We sell camera aircraft to hobby pilots who fly by live video, and our own workshop repairs the ones that come back.
We want a tailless model, a flying wing, delivered ready to fly.

1. Volume is 2000 a year, at a middle price: cost matters, but not above flying well.
2. The span is 1950 mm. The mass ready to fly is 2200 g.
3. It comes apart by hand for a car boot. No piece may exceed 900 x 550 x 200 mm.
4. It flies level at 12 m/s, so that one person can throw it. It can also be launched by a bungee that pulls 150 N at one point on the belly, forward and 15 degrees down.
5. It lands on its belly on damp grass, without wheels.
6. It stands a 4 g pull-out.
7. The camera has a clear view ahead. It turns from 60 degrees above the horizon to straight down, and 75 degrees to either side. It needs cover against grass. We stock a 14 g camera with a body of 30 x 19 x 11 mm and a lens holder 14 mm across; its mount must also bear and move 100 g.
8. The battery is our four-cell pack: 14.8 V, 49 x 136 x 38 mm, 560 g, XT60 plug. It is changed at the field without tools. The drive takes 600 W.
9. A jam or short in the camera mount must not cost the pilot the steering.
10. Our workshop must be able to replace drives and electronics without cutting the airframe.
11. The maker moulds bead foam and small plastic parts. It runs one foam grade, of 150 g/l, and assembles by hand with glue and small screws.

## Design

**What the brief comes to**

I size the loads at 2.6 kg, because the mass sum at the end lands there and not at 2200 g. That is 25.5 N in level flight and 102 N at 4 g. Full power is 600 / 14.8 = 40.5 A.

**Layout: a clear view and a car boot**

1. *Camera in the nose, propeller in the tail.* A propeller in front would turn in the picture. The tail propeller has its own price: its radius is 152.5 mm and the thrust line is only 74 mm above the belly's lowest point. So the blades fold aft, and the speed controller brakes the motor.

2. *Three pieces, parted 208 mm from the centreline.* One joint in the middle gives halves 975 mm long. Joints 408 mm out give a centre section 816 mm wide. Both break the boot limit. At 208 mm the centre section is 486 mm wide over its joining rods, and each wing panel is 767 mm long.

3. *A chord of 308 mm at the joints.* This gives about 0.51 m² of wing. At 12 m/s the lift coefficient is 2 x 25.5 / (1.225 x 12² x 0.51) = 0.57, against about 0.9 at the stall for a trimmed flying wing. The section is reflexed and the swept outer wing is twisted nose down, since there is no tail to trim with.

4. *Fins on the centre section, 380 mm apart.* Fins at the tips would meet the ground first in a wing-low landing, and would load foam that the tubes don't reach. Here they clear the blade tips by 36 mm.

5. *Battery in the nose bay.* With two steel bars beside it, it balances the motor. The bay lets the pack slide 48 mm aft for trimming.

**Carrying lift through foam**

6. *Two carbon tubes, 10 mm outside and 8 mm inside, joined by 8 mm rods 70 mm long.* One rod would carry the bending, but the panel could turn about it. At 4 g the joint sees 38 N at 0.33 m, or 12.5 N m; over two rods that is 12,500 / (2 x 50.3) = 124 MPa, where pultruded carbon bears about 1000. The tube mouths are the weaker place: 6.3 N m over 35 mm of rod presses with about 270 N on a 1 mm wall whose fibres run lengthwise.

7. *Cored foam.* Solid, one 200 mm length of inner wing would weigh 7,700 mm² x 200 mm x 150 g/l = 230 g. So wings and body are cored to skins of about 4 mm with ribs and webs, and covers close the wings from below. The nose, fin blades and elevons stay solid.

**Steering**

8. *One elevon a side on a film hinge.* Polyester film 0.125 mm thick with 3 mm free bends to a 6.1 mm radius at 28 degrees, a strain of 0.0625 / 6.1 = 1%. In a 25 m/s dive, with a hinge coefficient of 0.4, the elevon needs about 0.17 N m and the film 0.04. The servo, rated at 0.35 N m on a 27 mm arm, gives about 0.35 N m at the hinge at its worst throw.

**Looking straight down from under a dome**

9. *The dome's rim leans 15 degrees nose down.* With 85 degrees of tilt either way, the lens then reaches 70 degrees above the horizon and 100 below it.

10. *Tilt ring outside, pan frame inside.* A servo on the tilt axis would stand out some 74 mm from the centre, against 53 mm for the dome's collar. So the tilt servo sits behind the ring and drives it by rods at 1:1.

11. *Two rods for each axis, on V-shaped horns.* A single pan rod on the same 13.9 mm crank would have a lever of 13.9 x cos 85° = 1.2 mm at full pan. With two, one always has at least 8 mm. For tilt the least is 12.6 mm. The worst load is the bungee's 150 N / 2.6 kg = 58 m/s². A 100 g camera 20 mm off the axis then needs 0.12 N m; each servo is rated at 0.15.

12. *A 1.5 mm polycarbonate dome* twists on by 22 degrees. The ABS housing behind it is split left and right.

**Launch and landing**

13. *An ABS skid with the bungee hook.* Its glue face is 204 x 18 mm, so 150 N shears it at 0.04 MPa and pulls at it with about 0.02; such foam bears some 0.5. Two belly recesses beside the balance point give a hand its grip. The propeller is 250 mm behind that hand, so the autopilot holds the motor off until the aircraft has moved at 6 m/s or more for 0.5 s. That is 3 m, further than an arm reaches; the throw is made standing, not at a run. The setting is to be tested, first with the propeller off. On the bungee it could free the motor with the line still hooked, and the blades reach 78 mm below the skid. So there the pilot keeps the throttle shut until the line has dropped.

**Power that fails in parts**

14. *Separate 5 V supplies.* The power board has one fused converter for steering and radio (5 A), another for the camera mount's servos (3 A), and a third for 12 V video. Three 15 A fuses feed the 45 A speed controller.

15. *Motor: 42 mm outrunner, 740 rpm/V, rated for 42 A.* Full power needs 9.55 / 740 x 40.5 = 0.52 N m without a break, and this one is rated at 0.54. A 140 g motor of the same size is rated at 0.4 N m, which is 31 A or about 460 W. The stronger one weighs 178 g, so 38 g more lie 270 mm behind the balance point. Two steel bars of 24 g in the solid nose, 213 mm ahead of that point, make up for them. The motor sits on a mount of glass-filled nylon.

16. *Leads.* A 14 x 8 mm way along the span carries the elevon leads. A loop of slack in each wing lets it be plugged in before it slides home. The camera and pan leads hang slack behind the ring.

**Making, at 2000 a year**

- Foam: steamed in moulds. Trailing edges are 2.6 mm thick so that beads fill them.
- Housing, ring, pan frame, brackets, skid (ABS), horns (PA6), clips (acetal), dome (PC): injection moulded, mostly with 0.6 degrees of draft and slides for cross holes.
- Battery tray and electronics plates: routed from 1.5 mm phenolic laminate.
- Rods: stainless spring wire, bent or cut. Link stoppers: turned brass, ten per aircraft.
- Hinges: die-cut film. Outside suppliers must make these, the plates, rods, stoppers and power board.
- Bought: carbon, steel bars, tape, servos, motor, propeller, controller, autopilot, radio units, battery.

**Assembly and service**

1. Glue skid, tubes, rods, steel bars and fins to the lower fuselage.
2. Lacquer the unsealed circuit boards, then fit motor and mount, battery tray, controller, radio units and electronics plate; plug in the leads.
3. Glue on the top fuselage and tape on the side covers.
4. Build each wing: strips, extension, tubes, servo, covers, elevon, hinge, horn, pushrod.
5. Plug in the wings, slide them on and tape the joint underneath.
6. Build the camera mount in the right housing half, screw on the left half, fit the nose and twist on the dome.
7. Fit propeller, battery and hatch. The hatch has a tongue in front and magnets behind.

For repairs the dome twists off and the left housing half unscrews. The tape over the side covers peels off, and the radio units under them sit on double-sided tape. The autopilot comes out through the hatch, and so does the power board once the speed controller's two leads are unsoldered from it.

**Check against the brief**

- Span: met, 1950 mm.
- Mass: missed, about 2.6 kg. Bought parts are 1220 g and the foam an estimated 1105 g, before mouldings, screws and leads. The foam grade is the cause. 2200 g needs foam of 150 x 705 / 1105 = 96 g/l. Question to the buyer: may the maker run such a grade, or will 2.6 kg do? Lighter foam is weaker, so the strength tests must be made in the grade chosen.
- Boot size: met. The centre section is about 800 x 486 x 176 mm with blades folded, a wing 767 x 390 mm.
- 12 m/s: to be tested. So is the balance, estimated at 14 to 20 mm ahead of the neutral point with the pack forward.
- Bungee: met at the glue face; the hook's 2.3 mm front wall is to be worked out, then tested.
- Belly landing: to be tested. The fins' lower tips touch the ground and will wear, so each needs a hard shoe. Neither dome nor body is sealed against wet. So every unsealed circuit board is lacquered against damp, except at contacts and sensors.
- 4 g: met in the rods; the tube mouths and the wing beyond the tubes are to be tested. First the splitting stress at the mouths has to be worked out; they may need a thread binding.
- Camera angles: met, +70 to -100 degrees and 85 each side. Near the ends of travel the housing's collar stands in part of the picture.
- Cover against grass: met, by a dome 21 mm above the skid's runner; its wear is to be tested.
- 14 g camera: its brackets narrow to 19.0 mm at the front of its 19 mm body, so they must be made some 0.3 mm roomier.
- 100 g camera: met for torque with its mass within 20 mm of the axes, missed for holding it. It needs its own brackets, which can be drawn once the buyer names its size. Bearing it is then to be tested: a bungee launch pushes the pan frame's pins towards their snap necks. Side loads press the ring's pins on the dome, where they may rub.
- Battery: met; changed by hand.
- 600 W: met at 14.8 V by controller and motor, which is rated for 42 A against the 40.5 A needed. A full pack's 16.8 V could drive 40.5 x (16.8 / 14.8)² = 52 A, so the autopilot must cap the current. The fuses would run at 90% of their rating, where 75% is usual for steady load; they must become 20 A ones. The propeller's draw is to be tested.
- Steering apart from the camera mount: met, by its own fuse and converter.
- Repair: met for the camera mount, power board, autopilot and radio units, whose side covers are taped on, not glued. Missed for the elevon servos, which lie behind glued covers. Each wing cover needs a hatch that carries the servo, screwed to a frame glued into the wing, since tape can't take the elevon's load. The frame's shape has to be worked out, as only 6.5 mm lie between the servo's ears and the rear tube; the wing's stiffness is then to be tested. The motor's screws face forward inside the body, and the speed controller lies partly under the rear deck; reaching the screws with a long key and drawing out the controller are to be tested; if either fails, the rear deck needs a hatch.
- Price: not costed; parts and moulds must be priced before release.

**Open points**

The model below doesn't have the servo hatches, the fin shoes, the larger fuses, the roomier brackets or those for a 100 g camera yet.

- Release waits for these, the sums and tests named above and the buyer's answers on foam and on that camera's size.

design.py (build123d, millimetres) builds the pieces and their assembly, and ends with product, the parts list, where each made piece names the folder of its shop programs. Part 1 of 3:

FILE: design.py
"""RVJET: a foam flying wing of 1950 span with a pusher propeller and a tilt-pan camera under a nose dome."""

import functools
import math
from bisect import bisect

from build123d import *


# Airframe sizes: x runs out along the left wing, y aft from the leading edge at the wing root, z up from the thrust line.
LIFT = 74  # thrust line over the skid's runner
ROOT_X, CRANK_X, TIP_X = 208, 408, 975
ROOT_CHORD, TIP_Y, TIP_Z = 308, 383, 20.5
THICKNESS, CAMBER, REFLEX_AT = 0.113, 1.48, 0.88  # reflexed aerofoil
EDGE = 2.6  # blunt trailing edges, so that the beads fill them
INNER_PLAN = [(30, -52, 282), (110, -32, 293), (150, -19, 299), (180, -10, 304), (ROOT_X, 0, ROOT_CHORD), (235, 5, 310), (260, 5, 311),
              (300, 0, 310), (340, -6, 308), (370, -7, 306), (CRANK_X, 0, ROOT_CHORD)]  # x, leading edge, trailing edge
OUTER_PLAN = [(CRANK_X, 0, 0), (440, 10, 0.3), (480, 25, 0.7), (540, 49, 1.4), (600, 74, 2.1), (720, 128, 3.9), (850, 190, 6.8), (900, 221, 8.1),
              (930, 249, 9), (950, 275, 9.6), (965, 307, 10.2), (972, 338, 10.5), (TIP_X, 370, 10.6)]  # x, leading edge, washout
WING_STATIONS = [*range(CRANK_X, 860, 32), 882, 904, 922, 937, 949, 958, 965, 970, 973, TIP_X]
NOSE_Y, TAIL_Y, SPIGOT = -139, 364, 8
BODY = [(NOSE_Y, 76, 60, -55, 2.1), (-80, 84, 62.5, -59, 2.15), (0, 88, 62, -61, 2.25), (60, 88, 60, -60, 2.3), (110, 86, 57.5, -58, 2.3),
        (160, 82, 54, -54, 2.25), (212, 76, 49, -49, 2.2), (270, 66, 42, -42, 2.1), (310, 53, 38, -38, 2), (345, 38, 33, -33, 2),
        (TAIL_Y, 27, 26.5, -26.5, 2)]  # y, half width, top, belly, fullness
BLEND_OUT, BLEND_UP, BLEND_AHEAD = 44, 22, 80  # wing root fillet
DECK_SEAM = [(112, -100), (99, -55), (94, -10), (93, 50), (90, 130), (80, 220), (71, 260), (60, 296)]  # top fuselage on the root fillet
GAP = 0.1  # glue line round a seated piece
LEAD_IN, PLUG_GRIP = 0.3, 0.02  # chamfer on pins; a plug's interference on each side

# Spars and equipment bays
TUBE_D, TUBE_BORE, TUBE_Z, FRONT_TUBE_Y, REAR_TUBE_Y = 10, 8.05, 5, 58, 192
FRONT_TUBE, REAR_TUBE, JOINER_D, JOINER = 286, 486, 8, 70
STRINGER, STRINGER_L, STRINGER_X, STRINGER_Y = 3, 145, 47, -60
WEIGHT, WEIGHT_X, WEIGHT_Y = (12, 32, 8), 62, -118  # steel bars in the solid nose, which balance the motor
LEAD_Y, LEAD_W, LEAD_H = 171, 14, 8  # cable way along the span
NOSE_WAY, NOSE_WAY_TOP, NOSE_WAY_FLOOR = 44, 38, -24
BAY_W, BAY_Y, BAY_R, BAY_FLOOR = 90, (-137, 50), 14, -44
WELL_W, WELL_Y, WELL_FLOOR, WELL_LEDGE = 92, (70, 180), -35, 5
ESC_BAY_W, ESC_BAY_Y, ESC_FLOOR = 40, 204, -16
GRIP_X, GRIP_Y, GRIP_Z = (52, 72), (70, 140), -28
POCKET_X, POCKET_Y, POCKET_SEAT, POCKET_FLOOR, POCKET_LEDGE = (117, 161), (67, 182), 12, -6.5, 4
COVER_TAPE = 8  # the tape's reach beyond a fuselage cover's seat
TRAY_T, STRAP_W, STRAP_T, STRAP_WAY = 1.5, 20, 1.5, 4
BATTERY, BATTERY_PAD = (49, 136, 38), (38, 120, 2.5)
BATTERY_Y = -68
ESC_RAILS = (8, 13)
VENT_W, VENTS = 24, [(54, 72, 86), (194, 178, 152)]  # ramp, lip and far edge of the video transmitter's air inlet and outlet
TRANSMITTER, TRANSMITTER_Y = (26, 60, 10), 118
MOUNT_Y, MOUNT_L, MOUNT_D, MOUNT_WALL, MOUNT_TAB, MOUNT_TAB_L = 318, 26, 46, 2.4, 31, 16
AIR_SLOT, AIR_SLOT_R = (14, 5), 15.5
DRAFT = 0.6  # injection mouldings

SKIN, RIB, BAY_WALL, SPAR_WEB, KEEL_W, CELL_R = 4, 4, 5, 6, 26, 3
BODY_ROOM_Y, BELLY_CELL_Y = (-94, 312), -60  # the nose stays solid, for the balance and for hard landings
STUB_CELL_X, STUB_CELLS = 98, [(14, 45, -4.5), (71, 160, POCKET_FLOOR), (201, 230, -3.5)]  # front, rear, floor
EXTENSION_RIBS, WING_RIBS = (310, 406), (410, 492, 692, 770, 850)

# Hatch
HATCH = [(0, -95), (30, -90), (51, -78), (59, -64), (61, -35), (61, 10), (59, 75), (52, 160), (42, 220), (32, 252), (17, 268), (0, 272)]
HATCH_SEAT, HATCH_PLAY = 28, 0.3
OPENING = [(46, -101), (46, 130), (29, 185), (22, 246)]
HATCH_LEDGE, TONGUE_W, TONGUE_L, TONGUE_TOP = 5, 44, 7, NOSE_WAY_TOP  # the tongue hooks under the deck
FINGER = [(8.5, 64.5), (16.5, -20), (38, -5.5), (41, 41), (27, 55)]
FINGER_DISH, FINGER_TILT, FINGER_R = (-35, 0, 62.5), (1, 7.5), 73
DUCT = [(1.5, 110), (6, 135), (13, 160), (21, 182), (24, 198), (24.5, 212)]
DUCT_LIP_Y, DUCT_LIP_Z = 180, 41
MAGNET, MAGNET_T, MAGNET_X, MAGNET_Y = 10, 2, 37.5, 195  # hold the end away from the tongue

# Fins
FIN_X, FIN_SEAT_Y = 190, 236
FIN_PLATE = [(170, 49.5), (ROOT_X + 1, 49.5), (ROOT_X + 1, 312), (184, 312), (175, 236), (170, 150)]
FIN = [(-14, 40, 378, 15), (0, 62, 379, 15), (24, 101, 381, 14), (49, 142, 383, 12.5), (65, 183, 384, 11), (78, 227, 385, 9.5), (89, 273, 386, 8),
       (97, 321, 387, 6), (102, 374, 387, 3)]  # z, leading edge, trailing edge, thickness
STRAKE = [(-38, 358, 378, 2), (-28, 312, 378, 3.6), (-16, 268, 378, 4.6), (0, 240, 378, 5.2)]  # its front
FIN_FOOT = [(ROOT_CHORD, 0), (392, -14)]
FIN_FILLET, FIN_FILLET_BED = 6, [(100, 23), (285, 2.6)]

# Outer wings
COVER_Y, COVER_LEDGE = (9, 272), 3
EXTENSION_COVER = [(ROOT_X - 5, COVER_Y[0]), (250, 13), (340, 3), (CRANK_X + 5, COVER_Y[0]), (CRANK_X + 5, COVER_Y[1]), (ROOT_X - 5, COVER_Y[1])]
WING_COVER = [(CRANK_X - 5, 6), (440, 18), (600, 81), (720, 135), (850, 196), (915, 243), (915, 290), (CRANK_X - 5, 214)]
STRIP, STRIP_ENDS = (472, 1, 3), ((431, 223.5), (898, 292.5))
ELEVON_X, HINGE_Y, ELEVON_SLOT, ELEVON_THROW = (448, 852), (251, 325), 2, (-15, 28)
WEB_L, WEB_W, WEB_T, WEB_R, WEB_FREE, WEB_SUNK, BEVEL, BEVEL_FOOT = 400, 24, 0.125, 1, 3, 1, 23, 2.5
SERVO_X, SERVO_Y, ARM, ARM_SLOT = 584, 168, 27, (582, 593, 152, 181)
WING_SERVO, WING_NOSE, WING_CAP, WING_EARS, WING_HOLES, WING_EAR_Z = (29, 13, 30), 7, 3, (-27.5, 12.5), (-24.8, 9.8), (-10, -7.6)
SLACK_LOOP = (256, 129)  # the loop of lead that lets the wing be plugged in
HORN_X, HORN_Y, HORN_SEAT, HORN_BASE, HORN_HOLE, HORN_SCREW_X, BACKING_SEAT = 582, 301, 9, (18, 15, 1.5), (-11.5, 20), 5.5, 2.5
HORN_ROOT, HORN_EYE = 3.6, 1.8  # the thin eye lets the stopper lean, as the swept hinge asks
WIRE_D, WIRE_BEND, WIRE_HOLE, LEVER_T = 1.6, 3, 1.7, 2  # spring wire; the Z bend is gentle enough to pass the arm's hole
STOPPER_D, STOPPER_L, STOPPER_HOLE_Z, PIN_D, PIN_L, PIN_HOLE, PIN_PLAY = 4.5, 6.5, 2.6, 2, 3.6, 2.1, 0.15
STOPPER_TAP, STOPPER_DRILL, STOPPER_EDGE, PIN_EDGE, PUSHROD_OVER, PUSHROD_HOOK = 4.7, 5.4, 0.3, 0.2, 5, 6
CLIP_Z, CLIP_GROOVE, CLIP_GROOVE_W = 2.3, 1.5, 0.5  # DIN 6799 1.5
SCREW_HOLE, PILOT = 2.4, 1.75  # 2.2 screws for plastics

# Skid
SKID_W, SKID_TOP, SKID_WEB = 18, -52, 2
SKID = [(-134, SKID_TOP), (70, SKID_TOP), (70, -55), (20, -LIFT), (-30, -LIFT), (-42, -64), (-62, -64), (-62, -70), (-51, -71), (-51, -LIFT),
        (-100, -LIFT), (-134, -55)]
SKID_POCKETS = [[(-133, -54), (-100, -54), (-100, -71.7)], [(-98, -54.2), (-64.3, -54.2), (-64.3, -71.8), (-98, -71.8)],
                [(-62.3, -54.2), (-41, -54.2), (-41, -61.8), (-62.3, -61.8)], [(-39, -54.2), (-8, -54.2), (-8, -71.8), (-29, -71.8), (-39, -63.5)],
                [(-6, -54.2), (19, -54.2), (19, -71.8), (-6, -71.8)], [(21, -54), (69, -54), (21, -71.5)]]

# Gimbal: its own sizes count from the dome's centre, y aft and square to the rim
DOME_Y, DOME_Z, RIM_LEAN = -209, -3, 15
DOME_R, DOME_WALL, SKIRT, LUG_R, LUG_T, LUG_ARC, LUG_TURN = 50, 1.5, 8, 51.2, 2, 10, 22
HOUSING_WALL, COLLAR_BORE, GROOVE_R = 2, 50.4, 51.5
CLICK, CLICK_LAND, CLICK_RAMPS = 0.6, 0.6, (20, 55)  # height, crest, and slopes going on and coming off
COLLAR = [(51, -1.8), (52.4, -1), (53.2, 1.5), (53.3, 8), (52.7, 17), (51, 19)]  # radius, y
HOUSING = [(-192, 1.5, RIM_LEAN, 52, 52, -52, 2), (-187, 1.3, 13.7, 57, 52.3, -52.5, 2), (-180, 1, 11.5, 62.5, 53.2, -53, 2),
           (-169, 0.5, 8.3, 68, 55.2, -53.5, 2.05), (-154, 0, 4, 73, 58, -54.3, 2.1), (NOSE_Y + 2, 0, 0, 76.3, 60.2, -55, 2.1)]  # y, z, lean, as BODY
FRONT_SCREW, REAR_SCREWS = (14, 48), [(-151.5, 48), (-151.5, -43)]  # the lower ones
BOSS_D, BORE_D, HEAD_SEAT, PILOT_L = 7.4, 4.8, 2.6, 7
RING_R, RING_T, RING_W, RING_FLAT, PIVOT_D, PIVOT_BOSS, PIVOT_NECK = 46, 3.5, 7.5, 43, 4, 11, 3.6
RING_SIDE, RING_PIN_X = (41.1, 44.2), 48  # the glare shield passes inside its flat sides
CLIP_X, CLIP_W, CLIP_T, CLIP_PEG_Y, CLIP_SCREW_Y, CLIP_BUSH = 45.8, 15, 1.6, 19, 27, (7.2, 1.2)
GIMBAL_THROW = 85
TILT_CRANK, TILT_VEE, TILT_LINK, LUG_X = 22, 60, 56, 38.85
PAN_PINS, PAN_LINK, PAN_HORN_Z, LINK_OVER = [(12, 7), (-12, 7)], 16, -21.4, 3
PAN_HORN_STEP, PAN_HORN_DROP = 9.6, 3.2  # the horn's arms are cranked, and pass over the ring's stoppers
EAR_POST, EAR_POST_CORE = (4.8, 6.4), (1.8, 2, 13)  # width and height; the core's width, front and rear
HOLDER = [(-36, -11), (36, -11), (36, 1), (13, 9.5), (-24, 9.5), (-36, -1)]
HOLDER_LEGS = [(31, -4, 41), (-31, -6, 59)]  # along and across the servo, and x of the housing's boss
MICRO_SERVO, MICRO_NOSE, MICRO_EARS, MICRO_HOLES, MICRO_EAR_Z = (22.8, 12.2, 22.5), 5.9, (-21.9, 10.9), (-19.6, 8.6), (-10.4, -8)
SPLINE_D, SPLINE_TEETH, SPLINE_L, HUB_R = 4.8, 21, 3.6, 4  # micro servo output
PLATE_T, FOOT_X, FOOT_L, LENS_Z, LENS_D = 2, 23, 26.5, -3, 14  # the holder of an M12 x 0.5 lens
PLATE = [(3, 38), (6, 29), (21, 27), (28, 19), (28, -16), (13, -16), (5.5, -20), (5, -33), (3, -38)]  # its left half
PLATE_EYES, PLATE_RIB_Z, LEG_RIB = (17, 18), 19, (1.6, 3, 4.2)  # the ribs behind the leg
BRACKET, BRACKET_WALL, BRACKET_SLIT, CLAMP_Z, CLAMP_Y, COLLAR_END = (18, 20, 11.3), 1.6, 0.3, 13.6, (-5, -24), -28
CLAMP_X = 4.8
CAMERA_LEAD_X, CAMERA_LEAD_HOLE = 12, 8  # the camera's lead passes the base plate with its plug on
SHIELD_D, SHIELD_Y, SHIELD_T, LENS_RING = 29, -38, 1.5, 2.8

# Drive and electrics
MOTOR_D, MOTOR_L, MOTOR_PCD, SHAFT_D, PROP_D, PROP_PITCH, PROP_HUB = 42, 40, 25, 6, 305, 152, 9
MOTOR_WASHER = (9, 0.8, 3.2)  # ISO 7093 M3
BOARD, BOARD_R, BOARD_Y, BOARD_HOLES, M3_HOLE, STANDOFF = (84, 46, 1.6), 3, 97, (37.5, 18.5), 3.2, 8
XT60_AT, XT60_PITCH, ESC_PADS, HEADER_AT = (8, -15), 7.2, ((3, 15), (13, 15)), (-38, 0)
DAMPER_X, DAMPER_Y, DAMPER_H, DAMPER_NECK, AUTOPILOT_Y = 29, 17, 8, 5, 149
AUTOPILOT, PLUG = (48, 38, 12), (2.6, 7.8, 14)
ESC, ESC_Y = (30, 66, 11), 254
SPINNER = [(20, 0), (19, 10), (16, 21), (10.5, 32), (4.5, 38)]  # radius, length
BACKPLATE_T, STUD = 2, 22

ADD, CUT, KEEP = Mode.ADD, Mode.SUBTRACT, Mode.INTERSECT
GIMBAL = Location((0, DOME_Y, DOME_Z), (RIM_LEAN, 0, 0))
TUBE_YS = (FRONT_TUBE_Y, REAR_TUBE_Y)
BATTERY_Z = BAY_FLOOR + TRAY_T + BATTERY_PAD[2]
HORN_FACE = SPLINE_L + LEVER_T
LINK_OFF = PIN_PLAY + STOPPER_HOLE_Z
TILT_PINS = [(TILT_CRANK * math.cos(math.radians(TILT_VEE)), s * TILT_CRANK * math.sin(math.radians(TILT_VEE))) for s in (1, -1)]
TILT_LINK_X, PAN_LINK_Z = LUG_X - LINK_OFF, PAN_HORN_Z - PAN_HORN_DROP - LINK_OFF
TILT_SERVO_X, PAN_SERVO_Z, SHELF_Z = TILT_LINK_X - LINK_OFF - HORN_FACE, PAN_HORN_Z + HORN_FACE, PAN_LINK_Z - LINK_OFF
PUSHROD_X = HORN_X + LEVER_T / 2 + LINK_OFF
ARM_PIN, HORN_PIN = Vector(PUSHROD_X, SERVO_Y, WING_SERVO[1] / 2 + ARM), Vector(PUSHROD_X, HORN_Y + HORN_HOLE[0], HORN_SEAT + HORN_HOLE[1])
PUSHROD = (HORN_PIN - ARM_PIN).length
ARM_X = PUSHROD_X + WIRE_BEND
Z_OFFSET = LEVER_T + 2 * WIRE_BEND
MOTOR_Y = MOUNT_Y + MOUNT_L


# Sketches
def plan(z):
    return Plane.XY.offset(z)


def side(x):
    return Plane.YZ.offset(x)


def front(y):
    """Across the body, x to the right and z up; it faces forward."""
    return Plane.XZ.offset(-y)


def shape(plane, points, r=0):
    points = list(points)
    area = sum(a[0] * b[1] - a[1] * b[0] for a, b in zip(points, points[1:] + points[:1]))
    face = Face(Wire.make_polygon([(*p, 0) for p in points[::1 if area > 0 else -1]]))
    return plane * (face.fillet_2d(r, face.vertices()) if r else face)


def rect(plane, u0, u1, v0, v1, r=0):
    return shape(plane, [(u0, v0), (u1, v0), (u1, v1), (u0, v1)], r)


def pad(plane, u, v, w, h, r=0):
    return rect(plane, u - w / 2, u + w / 2, v - h / 2, v + h / 2, r)


def disc(plane, u, v, d):
    return plane * Pos(u, v) * Face(Wire.make_circle(d / 2))


def spline_face(plane, d, teeth):
    """A servo's output spline."""
    return shape(plane, [(r * math.cos(a), r * math.sin(a)) for k in range(2 * teeth) for r, a in [(d / 2 - 0.25 * (k % 2), math.pi * k / teeth)]])


def lever_face(plane, a, ra, b, rb):
    """Two rounds and the tangents between them."""
    a, b = Vector(*a), Vector(*b)
    way = (b - a).normalized()
    out = [way.rotate(Axis.Z, s * math.degrees(math.acos((ra - rb) / (b - a).length))) for s in (1, -1)]
    return plane * Face(Wire([Edge.make_three_point_arc(a + out[0] * ra, a - way * ra, a + out[1] * ra), Edge.make_line(a + out[1] * ra, b + out[1] * rb),
                              Edge.make_three_point_arc(b + out[1] * rb, b + way * rb, b + out[0] * rb), Edge.make_line(b + out[0] * rb, a + out[0] * ra)]))


def both_sides(half):
    return [*half, *((-u, v) for u, v in half[::-1] if u)]


def between(rows, at):
    """A row between the given ones, on curves that don't overshoot them."""
    xs = [r[0] for r in rows]
    k = min(max(bisect(xs, at) - 1, 0), len(rows) - 2)

    def rate(i, j):
        return (rows[i + 1][j] - rows[i][j]) / (xs[i + 1] - xs[i])

    def slope(i, j):
        if i in (0, len(rows) - 1):
            return rate(min(i, len(rows) - 2), j)
        p, q, a, b = rate(i - 1, j), rate(i, j), xs[i] - xs[i - 1], xs[i + 1] - xs[i]
        return 3 * (a + b) / ((2 * b + a) / p + (b + 2 * a) / q) if p * q > 0 else 0

    h = xs[k + 1] - xs[k]
    t = (at - xs[k]) / h
    return [(1 + 2 * t) * (1 - t) ** 2 * rows[k][j] + t * (1 - t) ** 2 * h * slope(k, j) + t * t * (3 - 2 * t) * rows[k + 1][j]
            + t * t * (t - 1) * h * slope(k + 1, j) for j in range(1, len(rows[0]))]


def steps(a, b, count):
    return [a + (b - a) * k / count for k in range(count + 1)]


def oval(plane, half, top, bottom, n):
    """A body section; n is 2 for an ellipse and more for a fuller one."""
    points = []
    for k in range(24):
        c, s = math.cos(a := math.radians(15 * k - 75)), math.sin(a)
        r = (abs(c) ** n + abs(s) ** n) ** (-1 / n)
        points.append(plane.from_local_coords((half * r * c, (top if s > 0 else -bottom) * r * s)))
    return Wire([Edge.make_spline(points, periodic=True, parameters=list(range(25)))])


def half_thickness(u):
    return 1.4845 * math.sqrt(u) - 0.63 * u - 1.758 * u ** 2 + 1.4215 * u ** 3 - 0.518 * u ** 4


def foil(point):
    """An aerofoil through point(p): p runs from -1 at the lower trailing edge round the nose to 1 at the upper."""
    points = [point(p) for p in steps(-1, 1, 24)]
    return Wire([Edge.make_spline(points, parameters=steps(-1, 1, 24)), Edge.make_line(points[-1], points[0])])


def chord(x):
    """Leading edge, trailing edge, the trailing edge's height and the chord's slope."""
    if x <= CRANK_X:
        return (*between(INNER_PLAN, x), 0, 0)
    out, (lead, washout) = (x - CRANK_X) / (TIP_X - CRANK_X), between(OUTER_PLAN, x)
    return lead, ROOT_CHORD + (TIP_Y - ROOT_CHORD) * out, TIP_Z * out, math.tan(math.radians(washout))


def chord_z(x, y):
    lead, trail, z, slope = chord(x)
    return z - slope * (trail - y)


def wing_point(x, p):
    lead, trail = chord(x)[:2]
    u, thick = p * p, math.hypot(THICKNESS * (trail - lead), 3)
    y = lead + u * (trail - lead)
    return Vector(x, y, chord_z(x, y) + thick * CAMBER * u * (1 - u) * (REFLEX_AT - u) + math.copysign(thick * half_thickness(u) + EDGE / 2 * u, p))


def skin_z(x, y, way):
    """The wing's upper (1) or lower (-1) surface."""
    lead, trail = chord(x)[:2]
    return wing_point(x, way * math.sqrt((y - lead) / (trail - lead))).Z


def flank_x(y, z):
    half, top, bottom, n = between(BODY, y)
    return half * (1 - abs(z / (top if z > 0 else bottom)) ** n) ** (1 / n)


def root_point(s, p):
    """The wing stub: s runs from -1 at the wing joint to 0 where the fillet begins, and on to 1 inside the body."""
    base, size = wing_point(85, p), 1 - 0.75 * p ** 4
    swell = Vector(0, -BLEND_AHEAD * math.exp(-(p / 0.27) ** 2), BLEND_UP * size * math.tanh(p / 0.25))
    corner, flank = flank_x(base.Y, base.Z), flank_x((base + swell).Y, (base + swell).Z) - 2
    start = corner + BLEND_OUT * size
    if s <= 0:
        return wing_point(start + (start - ROOT_X) * s, p)
    weights = [math.comb(5, k) * s ** k * (1 - s) ** (5 - k) for k in range(6)]
    x = sum(w * v for w, v in zip(weights, (start, corner + 0.3 * BLEND_OUT * size, corner, flank, flank, 40)))
    return wing_point(x, p) + swell * (sum(weights[3:]) - 0.3 * weights[5])


def fin_skin(rows, heights):
    def section(z, lead, trail, thick):
        return foil(lambda p: Vector(FIN_X + math.copysign(thick * half_thickness(p * p) + 1.5 * abs(p), p), lead + p * p * (trail - lead), z))

    return Solid.make_loft([section(z, *between(rows, z)) for z in heights])


# The skin
@functools.cache
def body_skin():
    return Solid.make_loft([oval(front(y), *between(BODY, y)) for y in [*steps(NOSE_Y, 300, 11), 322, 340, 354, TAIL_Y]])


@functools.cache
def stub_skin():
    return Solid.make_loft([foil(lambda p: root_point(s, p)) for s in [*steps(-1, 0, 6), *steps(0, 1, 10)[1:]]])


@functools.cache
def extension_skin():
    return Solid.make_loft([foil(lambda p: wing_point(x, p)) for x in steps(ROOT_X, CRANK_X, 10)])


@functools.cache
def wing_skin():
    return Solid.make_loft([foil(lambda p: wing_point(x, p)) for x in WING_STATIONS])


@functools.cache
def body_room(wall=SKIN, longer=0):
    """What lies so far under the body's skin, from the nose bulkhead to the motor's."""
    sections = []
    for y in steps(BODY_ROOM_Y[0] - longer, BODY_ROOM_Y[1] + longer, 15):
        half, top, bottom, n = between(BODY, y)
        flare = math.hypot(1, between(BODY, y + 0.5)[0] - between(BODY, y - 0.5)[0])
        sections.append(oval(front(y), half - wall * flare, top - wall, bottom + wall, n))
    return Solid.make_loft(sections)


@functools.cache
def under_skin(x0, x1, way, rise):
    """All that lies under the wing's upper (1) or lower (-1) surface, raised by so much."""
    def section(x):
        top = [wing_point(x, way * p) + Vector(0, 0, rise) for p in steps(0.07, 0.98, 10)]
        a, b = (Vector(x, p.Y, -40) for p in (top[0], top[-1]))
        return Wire([Edge.make_spline(top, parameters=list(range(11))), *Wire.make_polygon([top[-1], b, a, top[0]], close=False).edges()])

    return Solid.make_loft([section(x) for x in steps(x0, x1, 24)])


@functools.cache
def housing_skin(wall=0.0):
    """The nose fairing behind the collar, or what lies so far under its surface."""
    sections = []
    for y in steps(HOUSING[0][0], HOUSING[-1][0], 8):
        z, lean, half, top, bottom, n = between(HOUSING, y)
        flare = math.hypot(1, between(HOUSING, y + 0.5)[2] - between(HOUSING, y - 0.5)[2])
        sections.append(oval(Plane(Location((0, y, z), (90 + lean, 0, 0))), half - wall * flare, top - wall, bottom + wall, n))
    return Solid.make_loft(sections)


@functools.cache
def centre_skin():
    with BuildPart() as skin:
        add(housing_skin(HOUSING_WALL + GAP))
        extrude(pad(front(NOSE_Y + 1), 0, 0, 200, 200), SPIGOT + 1, mode=KEEP)  # spigot for the gimbal housing
        add(body_skin())
        add(stub_skin())
        add(stub_skin().mirror(Plane.YZ))
    return skin.part


@functools.cache
def deck_room():
    """All that belongs to the top fuselage."""
    with BuildPart() as room:
        with BuildSketch():
            with BuildLine():
                Spline(*DECK_SEAM)
                Polyline(DECK_SEAM[-1], (DECK_SEAM[-1][0], TAIL_Y + 10), (0, TAIL_Y + 10))
                Polyline(DECK_SEAM[0], (DECK_SEAM[0][0], NOSE_Y - 20), (0, NOSE_Y - 20))
                mirror(about=Plane.YZ)
            make_face()
        extrude(amount=80, dir=(0, 0, 1))
    return room.part


def hatch_face(play):
    points = [(x - play * x / 60, y - play * (y - 88) / 184) for x, y in HATCH]
    return plan(HATCH_SEAT) * Face(Wire([Edge.make_spline([(*p, 0) for p in both_sides(points)], periodic=True)]))


@functools.cache
def span_ways():
    """Seats of both cross tubes and the cable way between them, from root to root."""
    with BuildPart() as ways:
        for y in TUBE_YS:
            extrude(disc(side(0), y, TUBE_Z, TUBE_D + GAP), ROOT_X + 5, both=True)
        extrude(pad(side(0), LEAD_Y, TUBE_Z - 0.5, LEAD_W, LEAD_H), ROOT_X + 5, both=True)
    return ways.part


@functools.cache
def mount_seat():
    with BuildPart() as seat:
        extrude(disc(front(MOUNT_Y - GAP), 0, 0, MOUNT_D + 2 * GAP), -(TAIL_Y - MOUNT_Y + 2), taper=DRAFT)
        extrude(pad(front(MOUNT_Y - GAP), 0, 0, 2 * (MOUNT_TAB + GAP), MOUNT_WALL + GAP), -(MOUNT_TAB_L + 2 * GAP))
    return seat.part


@functools.cache
def fin_room():
    """The fin's share of the wing stub: the top half over the tubes, and all of the thin trailing edge."""
    with BuildPart() as room:
        extrude(shape(plan(-50), FIN_PLATE), 100)
        extrude(rect(plan(TUBE_Z), 160, 220, 40, FIN_SEAT_Y), -60, mode=CUT)
    return room.part


@functools.cache
def fuselage_bays():
    """What is sunk into the bottom fuselage from above."""
    with BuildPart() as bays:
        extrude(rect(plan(BAY_FLOOR), -BAY_W / 2, BAY_W / 2, *BAY_Y, r=BAY_R), 50)
        extrude(pad(plan(BAY_FLOOR), 0, BATTERY_Y, BATTERY[0] + 12, STRAP_W + 4), -STRAP_WAY)
        extrude(rect(plan(NOSE_WAY_FLOOR), -NOSE_WAY, NOSE_WAY, NOSE_Y - SPIGOT - 1, BAY_Y[0] + 10), 30)
        extrude(rect(plan(WELL_FLOOR), -WELL_W / 2, WELL_W / 2, *WELL_Y, r=5), 40)
        extrude(rect(plan(ESC_FLOOR), -ESC_BAY_W / 2, ESC_BAY_W / 2, ESC_BAY_Y, MOUNT_Y + 1), 20)
        for s in (1, -1):
            extrude(pad(plan(1), s * STRINGER_X, STRINGER_Y, BAY_WALL + 3, STRINGER_L + 1), -STRINGER - 1)  # the square rods lie on the bay's walls
            extrude(pad(plan(1), s * WEIGHT_X, WEIGHT_Y, WEIGHT[0] + GAP, WEIGHT[1] + GAP), -WEIGHT[2] - 1)
            extrude(rect(plan(POCKET_SEAT), s * POCKET_X[0], s * POCKET_X[1], *POCKET_Y, r=2), 30)
            extrude(rect(plan(POCKET_FLOOR), s * (POCKET_X[0] + POCKET_LEDGE), s * (POCKET_X[1] - POCKET_LEDGE), POCKET_Y[0] + POCKET_LEDGE,
                         POCKET_Y[1] - POCKET_LEDGE + 1, r=2), 20)
    return bays.part


def belly_recesses(wall=0):
    """The skid's seat and the grips for the hand launch, or these with a wall round them"""
    with BuildPart() as recesses:
        extrude(rect(plan(SKID_TOP + wall), -SKID_W / 2 - GAP - wall, SKID_W / 2 + GAP + wall, SKID[0][0] - GAP - wall, SKID[1][0] + GAP + wall), -30)
        for s in (1, -1):
            extrude(rect(plan(GRIP_Z + wall), s * (GRIP_X[0] - wall), s * (GRIP_X[1] + wall), GRIP_Y[0] - wall, GRIP_Y[1] + wall, r=8 + wall), -45)
    return recesses.part


def belly_cells():
    """Cored from above, between the bays' walls, the keel and the bulkheads under the tubes."""
    floor, (main, rear) = plan(-70), ((y - SPAR_WEB / 2, y + SPAR_WEB / 2) for y in TUBE_YS)
    with BuildPart() as cells:
        extrude(rect(floor, WELL_LEDGE - WELL_W / 2, WELL_W / 2 - WELL_LEDGE, main[1], rear[0], r=CELL_R), 71)
        extrude(rect(plan(GRIP_Z + SKIN), -100, 100, main[1], rear[0]), 30)
        extrude(rect(floor, -100, 100, rear[1], TAIL_Y), 71)
        for s in (1, -1):
            for x, y0, y1 in ((BAY_W / 2, BELLY_CELL_Y, main[0]), (WELL_W / 2, GRIP_Y[1] + BAY_WALL, rear[0])):
                extrude(rect(floor, s * (x + BAY_WALL), s * 100, y0, y1, r=CELL_R), 71)
            extrude(rect(floor, s * KEEL_W / 2, s * (BAY_W / 2 - WELL_LEDGE), BELLY_CELL_Y, BAY_Y[1] - 5, r=CELL_R), 71)
            # Two rails carry the speed controller, with air beneath it
            extrude(rect(plan(ESC_FLOOR), s * ESC_RAILS[0], s * ESC_RAILS[1], ESC_Y - ESC[1] / 2, ESC_Y + ESC[1] / 2), -60, mode=CUT)
        add(belly_recesses(SKIN), mode=CUT)
        add(body_room(), mode=KEEP)
    return cells.part


@functools.cache
def stub_cells(reach=ROOT_X + 5):
    """Cored along the span from the left wing joint."""
    with BuildPart() as cells:
        for y0, y1, floor in STUB_CELLS:
            roof = [(y, min(skin_z(x, y, 1) for x in (STUB_CELL_X, ROOT_X)) - SKIN) for y in steps(y0, y1, 3)]
            with BuildSketch(side(STUB_CELL_X)):
                with BuildLine():
                    Spline(*roof)
                    Polyline(roof[-1], (y1, floor), (y0, floor), roof[0])
                make_face()
            extrude(amount=reach - STUB_CELL_X, dir=(1, 0, 0))
    return cells.part


def transmitter_vents():
    """Inlet and outlet in the right pocket's floor"""
    with BuildPart() as vents:
        for ramp, lip, edge in VENTS:
            extrude(shape(side(-sum(POCKET_X) / 2), [(ramp, -13), (lip, POCKET_FLOOR + 0.5), (edge, POCKET_FLOOR + 0.5), (edge, -13)]), VENT_W / 2, both=True)
    return vents.part


# Foam: centre section
def make_bottom_fuselage():
    cells = belly_cells()
    with BuildPart() as part:
        add(centre_skin())
        add(deck_room(), mode=CUT)
        add([fin_room(), fin_room().mirror(Plane.YZ)], mode=CUT)
        add(fuselage_bays(), mode=CUT)
        add([span_ways(), mount_seat()], mode=CUT)
        add(cells, mode=CUT)
        add([stub_cells(), stub_cells().mirror(Plane.YZ)], mode=CUT)
        add([belly_recesses(), transmitter_vents()], mode=CUT)
    return part.part


@functools.cache
def deck_hollows():
    """What is sunk into the top fuselage from below."""
    with BuildPart() as hollows:
        extrude(rect(front(NOSE_Y - SPIGOT - 1), -NOSE_WAY, NOSE_WAY, -10, NOSE_WAY_TOP, r=4), NOSE_Y - SPIGOT - 1 - OPENING[0][1] - 6)
        extrude(shape(plan(-5), both_sides(OPENING), r=6), TONGUE_TOP + 5)
        extrude(rect(front(OPENING[-1][1] - 5), -ESC_BAY_W / 2 + 1, ESC_BAY_W / 2 - 1, -10, 19, r=8), OPENING[-1][1] - 6 - MOUNT_Y)
        for y in TUBE_YS:
            extrude(rect(side(0), y - (TUBE_D + GAP) / 2, y + (TUBE_D + GAP) / 2, -10, TUBE_Z + (TUBE_D + GAP) / 2, r=TUBE_D / 2 - GAP), 120, both=True)
        extrude(rect(side(0), LEAD_Y - LEAD_W / 2, LEAD_Y + LEAD_W / 2, -10, TUBE_Z + LEAD_H / 2), 120, both=True)
    return hollows.part


def deck_cells(share=1.0):
    """Cored from below, round the hatch's seat and out under the root fillets; a smaller share leaves thinner walls."""
    wall, seam = SKIN * share, DECK_SEAM[2:6]
    with BuildPart() as fillet_room:
        extrude(shape(plan(-5), [*((x - wall, y) for x, y in seam), (60, seam[-1][1]), (60, seam[0][1])]), 40)
        add(under_skin(50, 110, 1, -wall), mode=KEEP)
    with BuildPart() as cells:
        add(body_room(wall, SKIN - wall))
        add([fillet_room.part, fillet_room.part.mirror(Plane.YZ)])
        extrude(Pos(0, 0, -HATCH_LEDGE * share) * hatch_face(-wall - 0.5), 60, dir=(0, 0, 1), mode=CUT)
        for y in TUBE_YS:
            extrude(pad(plan(-70), 0, y, 220, SPAR_WEB * share), 140, mode=CUT)
    return cells.part


def make_top_fuselage():
    cells = deck_cells()
    with BuildPart() as part:
        add(centre_skin())
        add(deck_room(), mode=KEEP)
        extrude(hatch_face(0), 60, dir=(0, 0, 1), mode=CUT)
        add([deck_hollows(), mount_seat()], mode=CUT)
        add(cells, mode=CUT)
        for s in (1, -1):
            extrude(pad(plan(HATCH_SEAT), s * MAGNET_X, MAGNET_Y, MAGNET + GAP, MAGNET + GAP), -MAGNET_T, mode=CUT)
    return part.part


def hatch_recesses(wall=0.0):
    """The air inlet and both finger recesses, or these with a wall under and beside them."""
    outline = [(x + 1.1 * wall, y - wall * (k == 0)) for k, (x, y) in enumerate(DUCT)]
    mouth = between(BODY, DUCT[0][1])[1] + 3
    with BuildPart() as duct:  # sunk ahead of the speed controller, and open to the rear under the skin
        with BuildSketch():
            with BuildLine():
                Spline(*outline)
                mirror(about=Plane.YZ)
                for x, y in (outline[0], outline[-1]):
                    Line((x, y), (-x, y))
            make_face()
        extrude(amount=80, dir=(0, 0, 1))
        ramp = [(90, mouth - wall), (DUCT_LIP_Y, DUCT_LIP_Z - wall), (DUCT_LIP_Y, DUCT_LIP_Z - SKIN - 1), (220, DUCT_LIP_Z - SKIN - 1)]
        extrude(shape(side(0), [(90, -1), *(ramp[:2] + [(220, DUCT_LIP_Z - wall)] if wall else ramp), (220, -1)]), 40, both=True, mode=CUT)
    with BuildPart() as finger:  # deep at the front; its dished floor ramps up to the skin at the rear
        with BuildSketch():
            with BuildLine():
                Polyline(*FINGER[:4])
                ThreePointArc(*FINGER[3:], FINGER[0])
            make_face()
            if wall:
                offset(amount=wall)
        extrude(amount=80, dir=(0, 0, 1))
        dish = Solid.revolve(shape(Plane.XZ, [(0, 0), (FINGER_R, 0), (FINGER_R + 40, 7), (FINGER_R + 40, 40), (0, 40)]), 360, Axis.Z)
        add(Pos(0, 0, -wall) * Location(FINGER_DISH, (*FINGER_TILT, 180)) * dish, mode=KEEP)
    return [duct.part, finger.part, finger.part.mirror(Plane.YZ)]


def hatch_room(wall=SKIN):
    """The hollow underside, within a rim, and the magnets' pockets in their pads."""
    recesses = hatch_recesses(wall)
    with BuildPart() as room:
        extrude(Pos(0, 0, -5) * hatch_face(HATCH_PLAY + wall + 0.5), 60, dir=(0, 0, 1))
        add(body_room(wall), mode=KEEP)
        add(recesses, mode=CUT)
        for s in (1, -1):
            extrude(pad(plan(0), s * (MAGNET_X + 5), MAGNET_Y, MAGNET + 10 + 2.5 * wall, MAGNET + 2 * wall), 70, mode=CUT)
            extrude(pad(plan(HATCH_SEAT - 5), s * MAGNET_X, MAGNET_Y, MAGNET + GAP, MAGNET + GAP), MAGNET_T + 5)
    return room.part


def make_hatch():
    room, recesses, nose = hatch_room(), hatch_recesses(), HATCH[0][1]
    tongue = [(nose + 6, HATCH_SEAT), (nose - TONGUE_L, HATCH_SEAT), (nose - TONGUE_L, TONGUE_TOP - 2), (nose - TONGUE_L + 3, TONGUE_TOP - GAP), (nose + 6, TONGUE_TOP - GAP)]
    with BuildPart() as part:
        add(body_skin())
        extrude(hatch_face(HATCH_PLAY), 60, dir=(0, 0, 1), mode=KEEP)
        extrude(shape(side(0), tongue), TONGUE_W / 2, both=True)
        add(room, mode=CUT)
        add(recesses, mode=CUT)
    return part.part


def make_left_fuselage_cover():
    with BuildPart() as part:
        add(stub_skin())
        extrude(rect(plan(POCKET_SEAT), POCKET_X[0] + 0.6, POCKET_X[1] - 0.6, POCKET_Y[0] + 0.6, POCKET_Y[1] - 0.6, r=1.5), 30, mode=KEEP)
        add(stub_cells(), mode=CUT)
    return part.part


def fin_fillet():
    """A hollow fillet round the fin's foot, which dies away toward the trailing edge."""
    (y0, z0), (y1, z1) = FIN_FILLET_BED

    def point(s, p):
        u, rise, out = p * p, 1.5 * FIN_FILLET * s * (0.4 + 0.6 * s), FIN_FILLET * (1 - s) * (1.2 - 0.8 * s) - s
        nose = between(FIN, z0 + rise)[0]
        foot = nose + u * (y1 - nose)
        lead, trail, thick = between(FIN, z0 + rise + (z1 - z0) * u)
        along, y = (foot - lead) / (trail - lead), foot - 1.4 * out * (1 - u)
        half = thick * half_thickness(along) + 1.5 * math.sqrt(along) + out * math.tanh(abs(p) / 0.12) * (1 - u ** 4) - 0.7 * u ** 4
        return Vector(FIN_X + math.copysign(half, p), y, z0 + rise + (z1 - z0) * (y - y0) / (y1 - y0))

    return Solid.make_loft([foil(lambda p: point(s, p)) for s in steps(0, 1, 4)])


def make_left_fin():
    with BuildPart() as blade:
        add(fin_skin(FIN, [-14, 0, 13, 26, 39, 51, 62, 72, 81, 88, 94, 98, 100.5, 102]))
        extrude(shape(side(FIN_X), [(0, TUBE_Z + 1), (FIN_SEAT_Y + 1, TUBE_Z + 1), (FIN_SEAT_Y + 1, 0), *FIN_FOOT, (FIN_FOOT[1][0], -20), (0, -20)]), 20,
                both=True, mode=CUT)
    with BuildPart() as part:
        add(stub_skin())
        add(fin_room(), mode=KEEP)
        add(blade.part)
        add(fin_fillet())
        add(fin_skin(STRAKE, steps(STRAKE[0][0], STRAKE[-1][0], 6)))
        add([span_ways(), stub_cells()], mode=CUT)
    return part.part


# Foam: wings
@functools.cache
def wing_ways():
    """Tube grooves, cable way, and the servo's pocket with a slot for its ears"""
    (length, width, height), case = WING_SERVO, SERVO_Y + WING_NOSE
    with BuildPart() as ways:
        for y, tube in zip(TUBE_YS, (FRONT_TUBE, REAR_TUBE)):
            extrude(rect(side(ROOT_X - 5), y - (TUBE_D + GAP) / 2, y + (TUBE_D + GAP) / 2, -20, TUBE_Z + (TUBE_D + GAP) / 2, r=TUBE_D / 2 - GAP), tube + 5.5)
        extrude(rect(side(ROOT_X - 5), LEAD_Y - LEAD_W / 2, LEAD_Y + LEAD_W / 2, -20, TUBE_Z + LEAD_H / 2), SERVO_X - height - ROOT_X + 5)
        extrude(rect(plan(-20), SERVO_X - height - GAP, SERVO_X, case - length - GAP, case + GAP), 20 + width + GAP)
        extrude(rect(plan(-20), SERVO_X + WING_EAR_Z[0] - 0.3, SERVO_X + WING_EAR_Z[1] + 0.3, SERVO_Y + WING_EARS[0] - 0.5, SERVO_Y + WING_EARS[1] + 0.5), 20 + width + GAP)
    return ways.part


def cover_face(points, play=0):
    face = shape(plan(-30), points)
    return Face(face.outer_wire().offset_2d(-play, kind=Kind.INTERSECTION)) if play else face


def under_cover(points, way, rise, play=0):
    """Within a cover's outline, all under the upper (1) or lower (-1) skin, raised by so much."""
    with BuildPart() as room:
        extrude(cover_face(points, play), 70, dir=(0, 0, 1))
        add(under_skin(points[0][0] - 2, max(x for x, _ in points) + 2, way, rise), mode=KEEP)
    return room.part


def spar_webs(z):
    """The webs that bed both wing tubes, in plan."""
    return [rect(plan(z), ROOT_X - 9, ROOT_X + tube, y - SPAR_WEB / 2, y + SPAR_WEB / 2) for y, tube in zip(TUBE_YS, (FRONT_TUBE, REAR_TUBE))]


def wing_cells(points, ribs):
    """Cored from below, inside a cover's ledge, between the ribs, the tubes' webs and the walls of the servo's pocket."""
    with BuildPart() as cells:
        add(under_cover(points, 1, -SKIN, COVER_LEDGE))
        for x in ribs:
            extrude(rect(plan(-35), x - RIB / 2, x + RIB / 2, -20, TIP_Y), 80, mode=CUT)
        extrude(spar_webs(-35), 80, mode=CUT)
        extrude(rect(plan(-35), SERVO_X - WING_SERVO[2] - RIB, ARM_SLOT[1] + RIB, SERVO_Y + WING_EARS[0] - RIB, REAR_TUBE_Y, r=CELL_R), 80, mode=CUT)
    return cells.part


def wing_cover(skin, points):
    """The lower skin of a panel, with the webs under its tubes and the servo's bed."""
    with BuildPart() as room:
        add(under_cover(points, -1, SKIN - GAP, GAP))
        extrude(spar_webs(0), -25)
        extrude(rect(plan(0), SERVO_X - WING_SERVO[2] + 1, ARM_SLOT[0] - 1, SERVO_Y + WING_NOSE - WING_SERVO[0] + 1, SERVO_Y + WING_NOSE - 1), -25)
    with BuildPart() as part:
        add(skin)
        add(room.part, mode=KEEP)
    return part.part


def make_left_extension():
    seat, cells = under_cover(EXTENSION_COVER, -1, SKIN), wing_cells(EXTENSION_COVER, (ROOT_X + RIB / 2, *EXTENSION_RIBS))
    with BuildPart() as part:
        add(extension_skin())
        for room in (seat, cells, wing_ways()):
            add(room, mode=CUT)
    return part.part


def make_left_extension_cover():
    return wing_cover(extension_skin(), EXTENSION_COVER)


HINGE_ENDS = [Vector(x, y, skin_z(x, y, -1) + WEB_SUNK) for x, y in zip(ELEVON_X, HINGE_Y)]
HINGE_WAY, HINGE_L = (HINGE_ENDS[1] - HINGE_ENDS[0]).normalized(), (HINGE_ENDS[1] - HINGE_ENDS[0]).length
HINGE = Location(Plane((HINGE_ENDS[0] + HINGE_ENDS[1]) / 2, x_dir=HINGE_WAY, z_dir=HINGE_WAY.cross(Vector(0, 1, 0.11))))
STRIP_MID = (Vector(*STRIP_ENDS[0]) + Vector(*STRIP_ENDS[1])) / 2
STRIP_SWEEP = math.degrees(math.atan2(STRIP_ENDS[1][1] - STRIP_ENDS[0][1], STRIP_ENDS[1][0] - STRIP_ENDS[0][0]))
STRIP_PLACE = Location(STRIP_MID, (0, 0, STRIP_SWEEP))


def strip_face(way, outside=0, longer=0):
    """A spar strip from the side, bowed flush with the upper or lower skin."""
    line = [(u, skin_z(*tuple((STRIP_PLACE * Pos(u, 0)).position)[:2], way)) for u in steps(-STRIP[0] / 2 - longer, STRIP[0] / 2 + longer, 8)]
    a, b = ([(u, 0, z + way * off) for u, z in line] for off in (-STRIP[2], outside))
    return Face(Wire([Edge.make_spline(a), Edge.make_line(a[-1], b[-1]), Edge.make_spline(b[::-1]), Edge.make_line(b[0], a[0])]))


def web_recess():
    return Plane(HINGE) * pad(plan(WEB_T / 2), 0, 0, WEB_L + 1, WEB_W + 2 * GAP)


@functools.cache
def elevon_room():
    with BuildPart() as room:
        extrude(rect(plan(-20), ELEVON_X[0] - ELEVON_SLOT / 2, ELEVON_X[1] + ELEVON_SLOT / 2, HINGE_Y[0] - 10, TIP_Y + 10), 60)
        extrude(Plane(HINGE) * rect(plan(0), -HINGE_L, HINGE_L, -WEB_FREE / 2, -200), 80, both=True, mode=CUT)
    return room.part


def make_left_wing():
    seat, cells = under_cover(WING_COVER, -1, SKIN), wing_cells(WING_COVER, WING_RIBS)
    with BuildPart() as part:
        add(wing_skin())
        add(elevon_room(), mode=CUT)
        extrude(web_recess(), -5, mode=CUT)
        for room in (seat, cells, wing_ways()):
            add(room, mode=CUT)
        extrude(rect(plan(-20), *ARM_SLOT), 60, mode=CUT)
        for way in (1, -1):
            extrude(STRIP_PLACE * strip_face(way, 2, 0.5), (STRIP[1] + GAP) / 2, both=True, mode=CUT)
    return part.part


def make_left_wing_cover():
    return wing_cover(wing_skin(), WING_COVER)


def make_left_elevon():
    nose = [(WEB_FREE / 2, -10), (WEB_FREE / 2, BEVEL_FOOT), (WEB_FREE / 2 + 20 * math.tan(math.radians(BEVEL)), BEVEL_FOOT + 20), (100, 30), (100, -10)]
    with BuildPart() as part:
        add(wing_skin())
        extrude(rect(plan(-20), ELEVON_X[0] + ELEVON_SLOT / 2, ELEVON_X[1] - ELEVON_SLOT / 2, HINGE_Y[0] - 10, TIP_Y + 10), 60, mode=KEEP)
        extrude(HINGE * shape(side(0), nose), HINGE_L, both=True, mode=KEEP)
        extrude(web_recess(), -5, mode=CUT)
        for z, way in ((HORN_SEAT, 10), (BACKING_SEAT, -10)):
            extrude(pad(plan(z), HORN_X, HORN_Y, HORN_BASE[0] + 0.6, HORN_BASE[1] + 0.6), way, mode=CUT)
        for s in (1, -1):
            extrude(disc(plan(0), HORN_X + s * HORN_SCREW_X, HORN_Y, 4.8), 20, mode=CUT)
    return part.part


def make_hinge_web():
    with BuildPart() as part:
        extrude(pad(plan(-WEB_T / 2), 0, 0, WEB_L, WEB_W, r=WEB_R), WEB_T)
    return part.part


def mirrored(piece):
    with BuildPart() as part:
        add(piece.mirror(Plane.YZ))
    return part.part


def make_right_fuselage_cover():
    return mirrored(make_left_fuselage_cover())


def make_right_fin():
    return mirrored(make_left_fin())


def make_right_extension():
    return mirrored(make_left_extension())


def make_right_extension_cover():
    return mirrored(make_left_extension_cover())


def make_right_wing():
    return mirrored(make_left_wing())

def make_right_wing_cover():
    return mirrored(make_left_wing_cover())


def make_right_elevon():
    return mirrored(make_left_elevon())


# Injection mouldings: airframe
def make_motor_mount():
    """Open end at z = 0."""
    with BuildPart() as part:
        extrude(disc(plan(0), 0, 0, MOUNT_D), MOUNT_L, taper=DRAFT)
        extrude(pad(plan(0), 0, 0, 2 * MOUNT_TAB, MOUNT_WALL), MOUNT_TAB_L, taper=DRAFT)
        extrude(disc(plan(0), 0, 0, MOUNT_D - 2 * MOUNT_WALL), MOUNT_L - 3, taper=DRAFT, mode=CUT)
        with BuildSketch(plan(MOUNT_L)):
            Circle(5)
            with PolarLocations(MOTOR_PCD / 2, 4, 45):
                Circle(1.7)
            with PolarLocations(AIR_SLOT_R, 4):  # motor leads above, cooling air through the others
                SlotOverall(*AIR_SLOT, rotation=90)
        extrude(amount=-3, mode=CUT)
    return part.part


def make_skid():
    """Ribbed keel with the bungee hook"""
    with BuildPart() as part:
        extrude(shape(side(0), SKID), SKID_W / 2, both=True, taper=DRAFT)
        for points in SKID_POCKETS:
            for s in (1, -1):
                extrude(shape(side(s * SKID_W / 2), points, r=1), -s * (SKID_W - SKID_WEB) / 2, taper=DRAFT, mode=CUT)
    return part.part


def make_elevon_horn():
    (w, l, t), (y, z) = HORN_BASE, HORN_HOLE
    with BuildPart() as part:
        extrude(rect(side(0), -l / 2, l / 2, 0, t + 0.2), w / 2, both=True, taper=DRAFT)
        extrude(shape(side(0), [(-l / 2 + 0.5, 1), (l / 2 - 1, 1), (y + 2.6, z + 1), (y - 2.6, z - 1)]), HORN_ROOT / 2, both=True)
        for s in (1, -1):  # the blade thins from its root to the stopper's seat
            extrude(shape(front(0), [(s * HORN_ROOT / 2, t + 1), (s * w, t + 1), (s * w, z + 5), (s * HORN_EYE / 2, z + 5), (s * HORN_EYE / 2, z - 3.5)]), l + 5,
                    both=True, mode=CUT)
        extrude(disc(side(0), y, z, 5.8), HORN_EYE / 2, both=True)
        extrude(disc(side(0), y, z, PIN_HOLE + 0.2), LEVER_T, both=True, mode=CUT)
        with GridLocations(2 * HORN_SCREW_X, 0, 2, 1):
            Hole(SCREW_HOLE / 2)
    return part.part


def make_backing_plate():
    """Its bosses reach through the elevon to the horn, so that the screws don't clamp on foam"""
    with BuildPart() as part:
        extrude(pad(plan(0), 0, 0, *HORN_BASE[:2], r=2), -HORN_BASE[2])
        for s in (1, -1):
            extrude(disc(plan(0), s * HORN_SCREW_X, 0, 4.6), HORN_SEAT - BACKING_SEAT, taper=1)
        with GridLocations(2 * HORN_SCREW_X, 0, 2, 1):
            Hole(PILOT / 2)
    return part.part


# Injection mouldings: gimbal
def about_lens(points, arc=360):
    """A ring about the dome's axis from (radius, y) points."""
    return Solid.revolve(shape(Plane.XY, [(-r, y) for r, y in points]), arc, Axis.Y)


def on_airframe(y, z):
    return tuple((GIMBAL * Pos(0, y, z)).position)[1:]


HOUSING_SCREWS = [on_airframe(FRONT_SCREW[0], s * FRONT_SCREW[1]) for s in (1, -1)] + REAR_SCREWS


@functools.cache
def housing_parts(s):
    """A housing half (1 left, -1 right), laid on the +x side: its outer body, the room in it, its screw wells and its spigots."""
    slope = math.tan(math.radians(DRAFT))
    with BuildPart() as outer:
        add(housing_skin())
        add(GIMBAL * about_lens([(0, -2.6), (49.5, -2.6), *COLLAR, (0, COLLAR[-1][1])]))
        extrude(shape(plan(0), [(0, -300), (100, -300), (100, NOSE_Y - GAP - 100 * slope), (0, NOSE_Y - GAP)]), 100, both=True, mode=KEEP)
    with BuildPart() as bayonet:  # the dome's twist lock
        add(about_lens([(0, -6), (GROOVE_R, -6), (GROOVE_R, SKIRT - 1), (0, SKIRT - 1)]))
        with BuildSketch(front(SKIRT)):
            with PolarLocations(0, 2, 0, 180):
                Rectangle(120, 11)
        extrude(amount=20, mode=KEEP)
        add(about_lens([(0, -6), (COLLAR_BORE, -6), (COLLAR_BORE, SKIRT - LUG_T - 0.4), (GROOVE_R, SKIRT - LUG_T - 0.05), (GROOVE_R, SKIRT + 0.05),
                        (COLLAR_BORE, SKIRT + 0.4), (COLLAR_BORE, 19.5), (47, 23), (0, 23)]))
        on, off = (1 / math.tan(math.radians(a)) for a in CLICK_RAMPS)  # the lug rides up the click's long ramp, and drops behind its steep one
        click = [(0.6, 0.6 * off - 0.1), (-CLICK, -CLICK * off - 0.1), (-CLICK, -CLICK * off - 0.1 - CLICK_LAND), (0.6, -CLICK * off - 0.1 - CLICK_LAND - (CLICK + 0.6) * on)]
        extrude(shape(front(10) * Rot(0, 0, s * (LUG_TURN - LUG_ARC / 2)), [(LUG_R + r, s * t) for r, t in click]), 6, mode=CUT)
        stop = about_lens([(COLLAR_BORE + 0.1, 4), (53, 4), (53, 10), (COLLAR_BORE + 0.1, 10)])
        add(stop & Solid.extrude(rect(side(0), 0, 12, s * 23.7, s * 27), (60, 0, 0)), mode=CUT)
    seats = [(on_airframe(CLIP_SCREW_Y, 0), CLIP_X + CLIP_T, 10)]
    if s < 0:
        seats += [(on_airframe(TILT_LINK + across, along), x, 7.5) for along, across, x in HOLDER_LEGS]
    with BuildPart() as room:
        add(housing_skin(HOUSING_WALL))
        add(GIMBAL * bayonet.part)
        for y, z in HOUSING_SCREWS:
            extrude(disc(side(-1), y, z, BOSS_D), 60, taper=-DRAFT, mode=CUT)
        for y, z in REAR_SCREWS:
            extrude(rect(side(-1), y - 0.6, y + 0.6, z, z * 1.4), 45, taper=-DRAFT, mode=CUT)
        for (y, z), x, depth in seats:
            extrude(disc(side(x), y, z, 5), 25, taper=-DRAFT, mode=CUT)
            extrude(disc(side(x), y, z, PILOT + 0.1), depth, taper=DRAFT)
        extrude(disc(side(CLIP_X + CLIP_T), *on_airframe(CLIP_PEG_Y, 0), 3.6), 12, taper=-DRAFT, mode=CUT)
        extrude(disc(side(CLIP_X + 0.1), *on_airframe(CLIP_PEG_Y, 0), 2), 3, mode=CUT)
        for y, z in HOUSING_SCREWS if s > 0 else ():
            extrude(disc(side(-2), y, z, 4.2), 3)
    with BuildPart() as wells:
        for y, z in HOUSING_SCREWS:
            extrude(disc(side(HEAD_SEAT if s > 0 else PILOT_L + 0.6), y, z, BORE_D), 55, taper=-DRAFT)
            extrude(disc(side(0.5 if s > 0 else -1), y, z, SCREW_HOLE if s > 0 else PILOT - 0.1), 10, taper=-DRAFT)
    spigots = [Solid.extrude(disc(side(-0.9), y, z, 4), (1.5, 0, 0)) for y, z in HOUSING_SCREWS if s < 0]
    return outer.part, room.part, wells.part, spigots


def housing_half(s):
    outer, room, wells, spigots = housing_parts(s)
    with BuildPart() as part:
        add([outer, *spigots])
        add(room, mode=CUT)
        add(wells, mode=CUT)
    return part.part


def make_left_housing():
    return housing_half(1)


def make_right_housing():
    return mirrored(housing_half(-1))


def make_dome():
    inner, flare = DOME_R - DOME_WALL, SKIRT * math.tan(math.radians(1))
    with BuildPart() as part:
        with BuildSketch():
            with BuildLine():
                for r in (DOME_R, inner):
                    CenterArc((0, 0), r, -90, 90)
                Polyline((DOME_R, 0), (DOME_R + flare, SKIRT), (inner + flare, SKIRT), (inner, 0))
                Line((0, -DOME_R), (0, -inner))
            make_face()
        revolve(axis=Axis.Y)
        lug = about_lens([(inner + 0.5, SKIRT - LUG_T), (LUG_R, SKIRT - LUG_T), (LUG_R, SKIRT), (inner + 0.5, SKIRT)], LUG_ARC)
        add([lug.rotate(Axis.Y, 90 * k - LUG_TURN - LUG_ARC / 2) for k in range(4)])
    return part.part


def keyhole_face(plane):
    """The seat of a carrier pin, with the neck that it snaps through from behind."""
    neck = [(PIVOT_NECK / 2, 0), (PIVOT_NECK / 2, 2.2), (3, PIVOT_BOSS / 2 + 0.5)]
    return (disc(plane, 0, 0, PIVOT_D + 0.1) + shape(plane, both_sides(neck))).faces()[0]


def make_gimbal_ring():
    inner, flat, depth = RING_R - RING_T, RING_FLAT - RING_T, PIVOT_BOSS / 2 + 0.5
    with BuildPart() as trim:
        extrude(pad(front(0), 0, 0, 100, 100), RING_W / 2, both=True)
        extrude(disc(plan(0), 0, 0, PIVOT_BOSS), 50, both=True)
    with BuildPart() as part:
        for r, x, z, taper, mode in ((RING_R, RING_SIDE[1], RING_FLAT, DRAFT, ADD), (inner, RING_SIDE[0], flat, -DRAFT, CUT)):
            extrude((disc(front(0), 0, 0, 2 * r) & pad(front(0), 0, 0, 2 * x, 2 * z)).faces()[0], depth, both=True, taper=taper, mode=mode)
        add(trim.part, mode=KEEP)
        for s in (1, -1):
            extrude(disc(side(s * (CLIP_X - CLIP_BUSH[1] - 0.2)), 0, 0, 6), -s)
            tip = disc(side(s * (RING_PIN_X - LEAD_IN)), 0, 0, PIVOT_D - 0.1)
            extrude(tip, -s * (RING_PIN_X - RING_SIDE[1]))
            extrude(tip, s * LEAD_IN, taper=45)
            extrude(keyhole_face(plan(s * (flat - 1))), RING_T + 2, dir=(0, 0, s), mode=CUT)
        for y, z in TILT_PINS:  # cranks for the tilt links
            crank = extrude(rect(front(0), -LUG_X + 0.1, -LUG_X - LEVER_T - 0.1, z - 3.1, z + 3.1), -y - 4, taper=DRAFT, mode=Mode.PRIVATE)
            add(crank & Solid.extrude(lever_face(side(-50), (0, z), 3.6, (y, z), 2.8), (20, 0, 0)))
            extrude(disc(side(-50), y, z, PIN_HOLE), 20, mode=CUT)
        for x, y in PAN_PINS:  # shelves for the pan links' stoppers
            s, under = math.copysign(1, x), SHELF_Z - LEVER_T - 0.1
            shelf = [(x + s * u, z) for u, z in ((-3, SHELF_Z + 0.1), (6, SHELF_Z + 0.1), (6, -flat - 1), (3, -flat - 1), (3, under), (-3, under))]
            reach = [(-RING_W / 2, -50), (RING_W / 2, -50), (RING_W / 2, -flat + 2), (y + 3, under - 1), (y + 3, 0), (-RING_W / 2, 0)]
            post = extrude(shape(front(0), shelf), y + 4, both=True, taper=DRAFT, mode=Mode.PRIVATE)
            add(post & Solid.extrude(shape(side(-30), reach), (60, 0, 0)))
            extrude(disc(plan(-50), x, y, PIN_HOLE), 30, mode=CUT)
    return part.part


def make_pivot_clip():
    with BuildPart() as part:
        extrude(rect(plan(0), -4.2, CLIP_SCREW_Y + 4, -CLIP_W / 2, CLIP_W / 2, r=3), CLIP_T)
        extrude(disc(plan(0), 0, 0, CLIP_BUSH[0]), -CLIP_BUSH[1], taper=1)
        for x, d in ((0, PIVOT_D + 0.15), (CLIP_PEG_Y, 2.2), (CLIP_SCREW_Y, SCREW_HOLE)):
            with Locations((x, 0)):
                Hole(d / 2)
    return part.part


EAR_SEAT_Z = PAN_SERVO_Z - MICRO_EAR_Z[1]
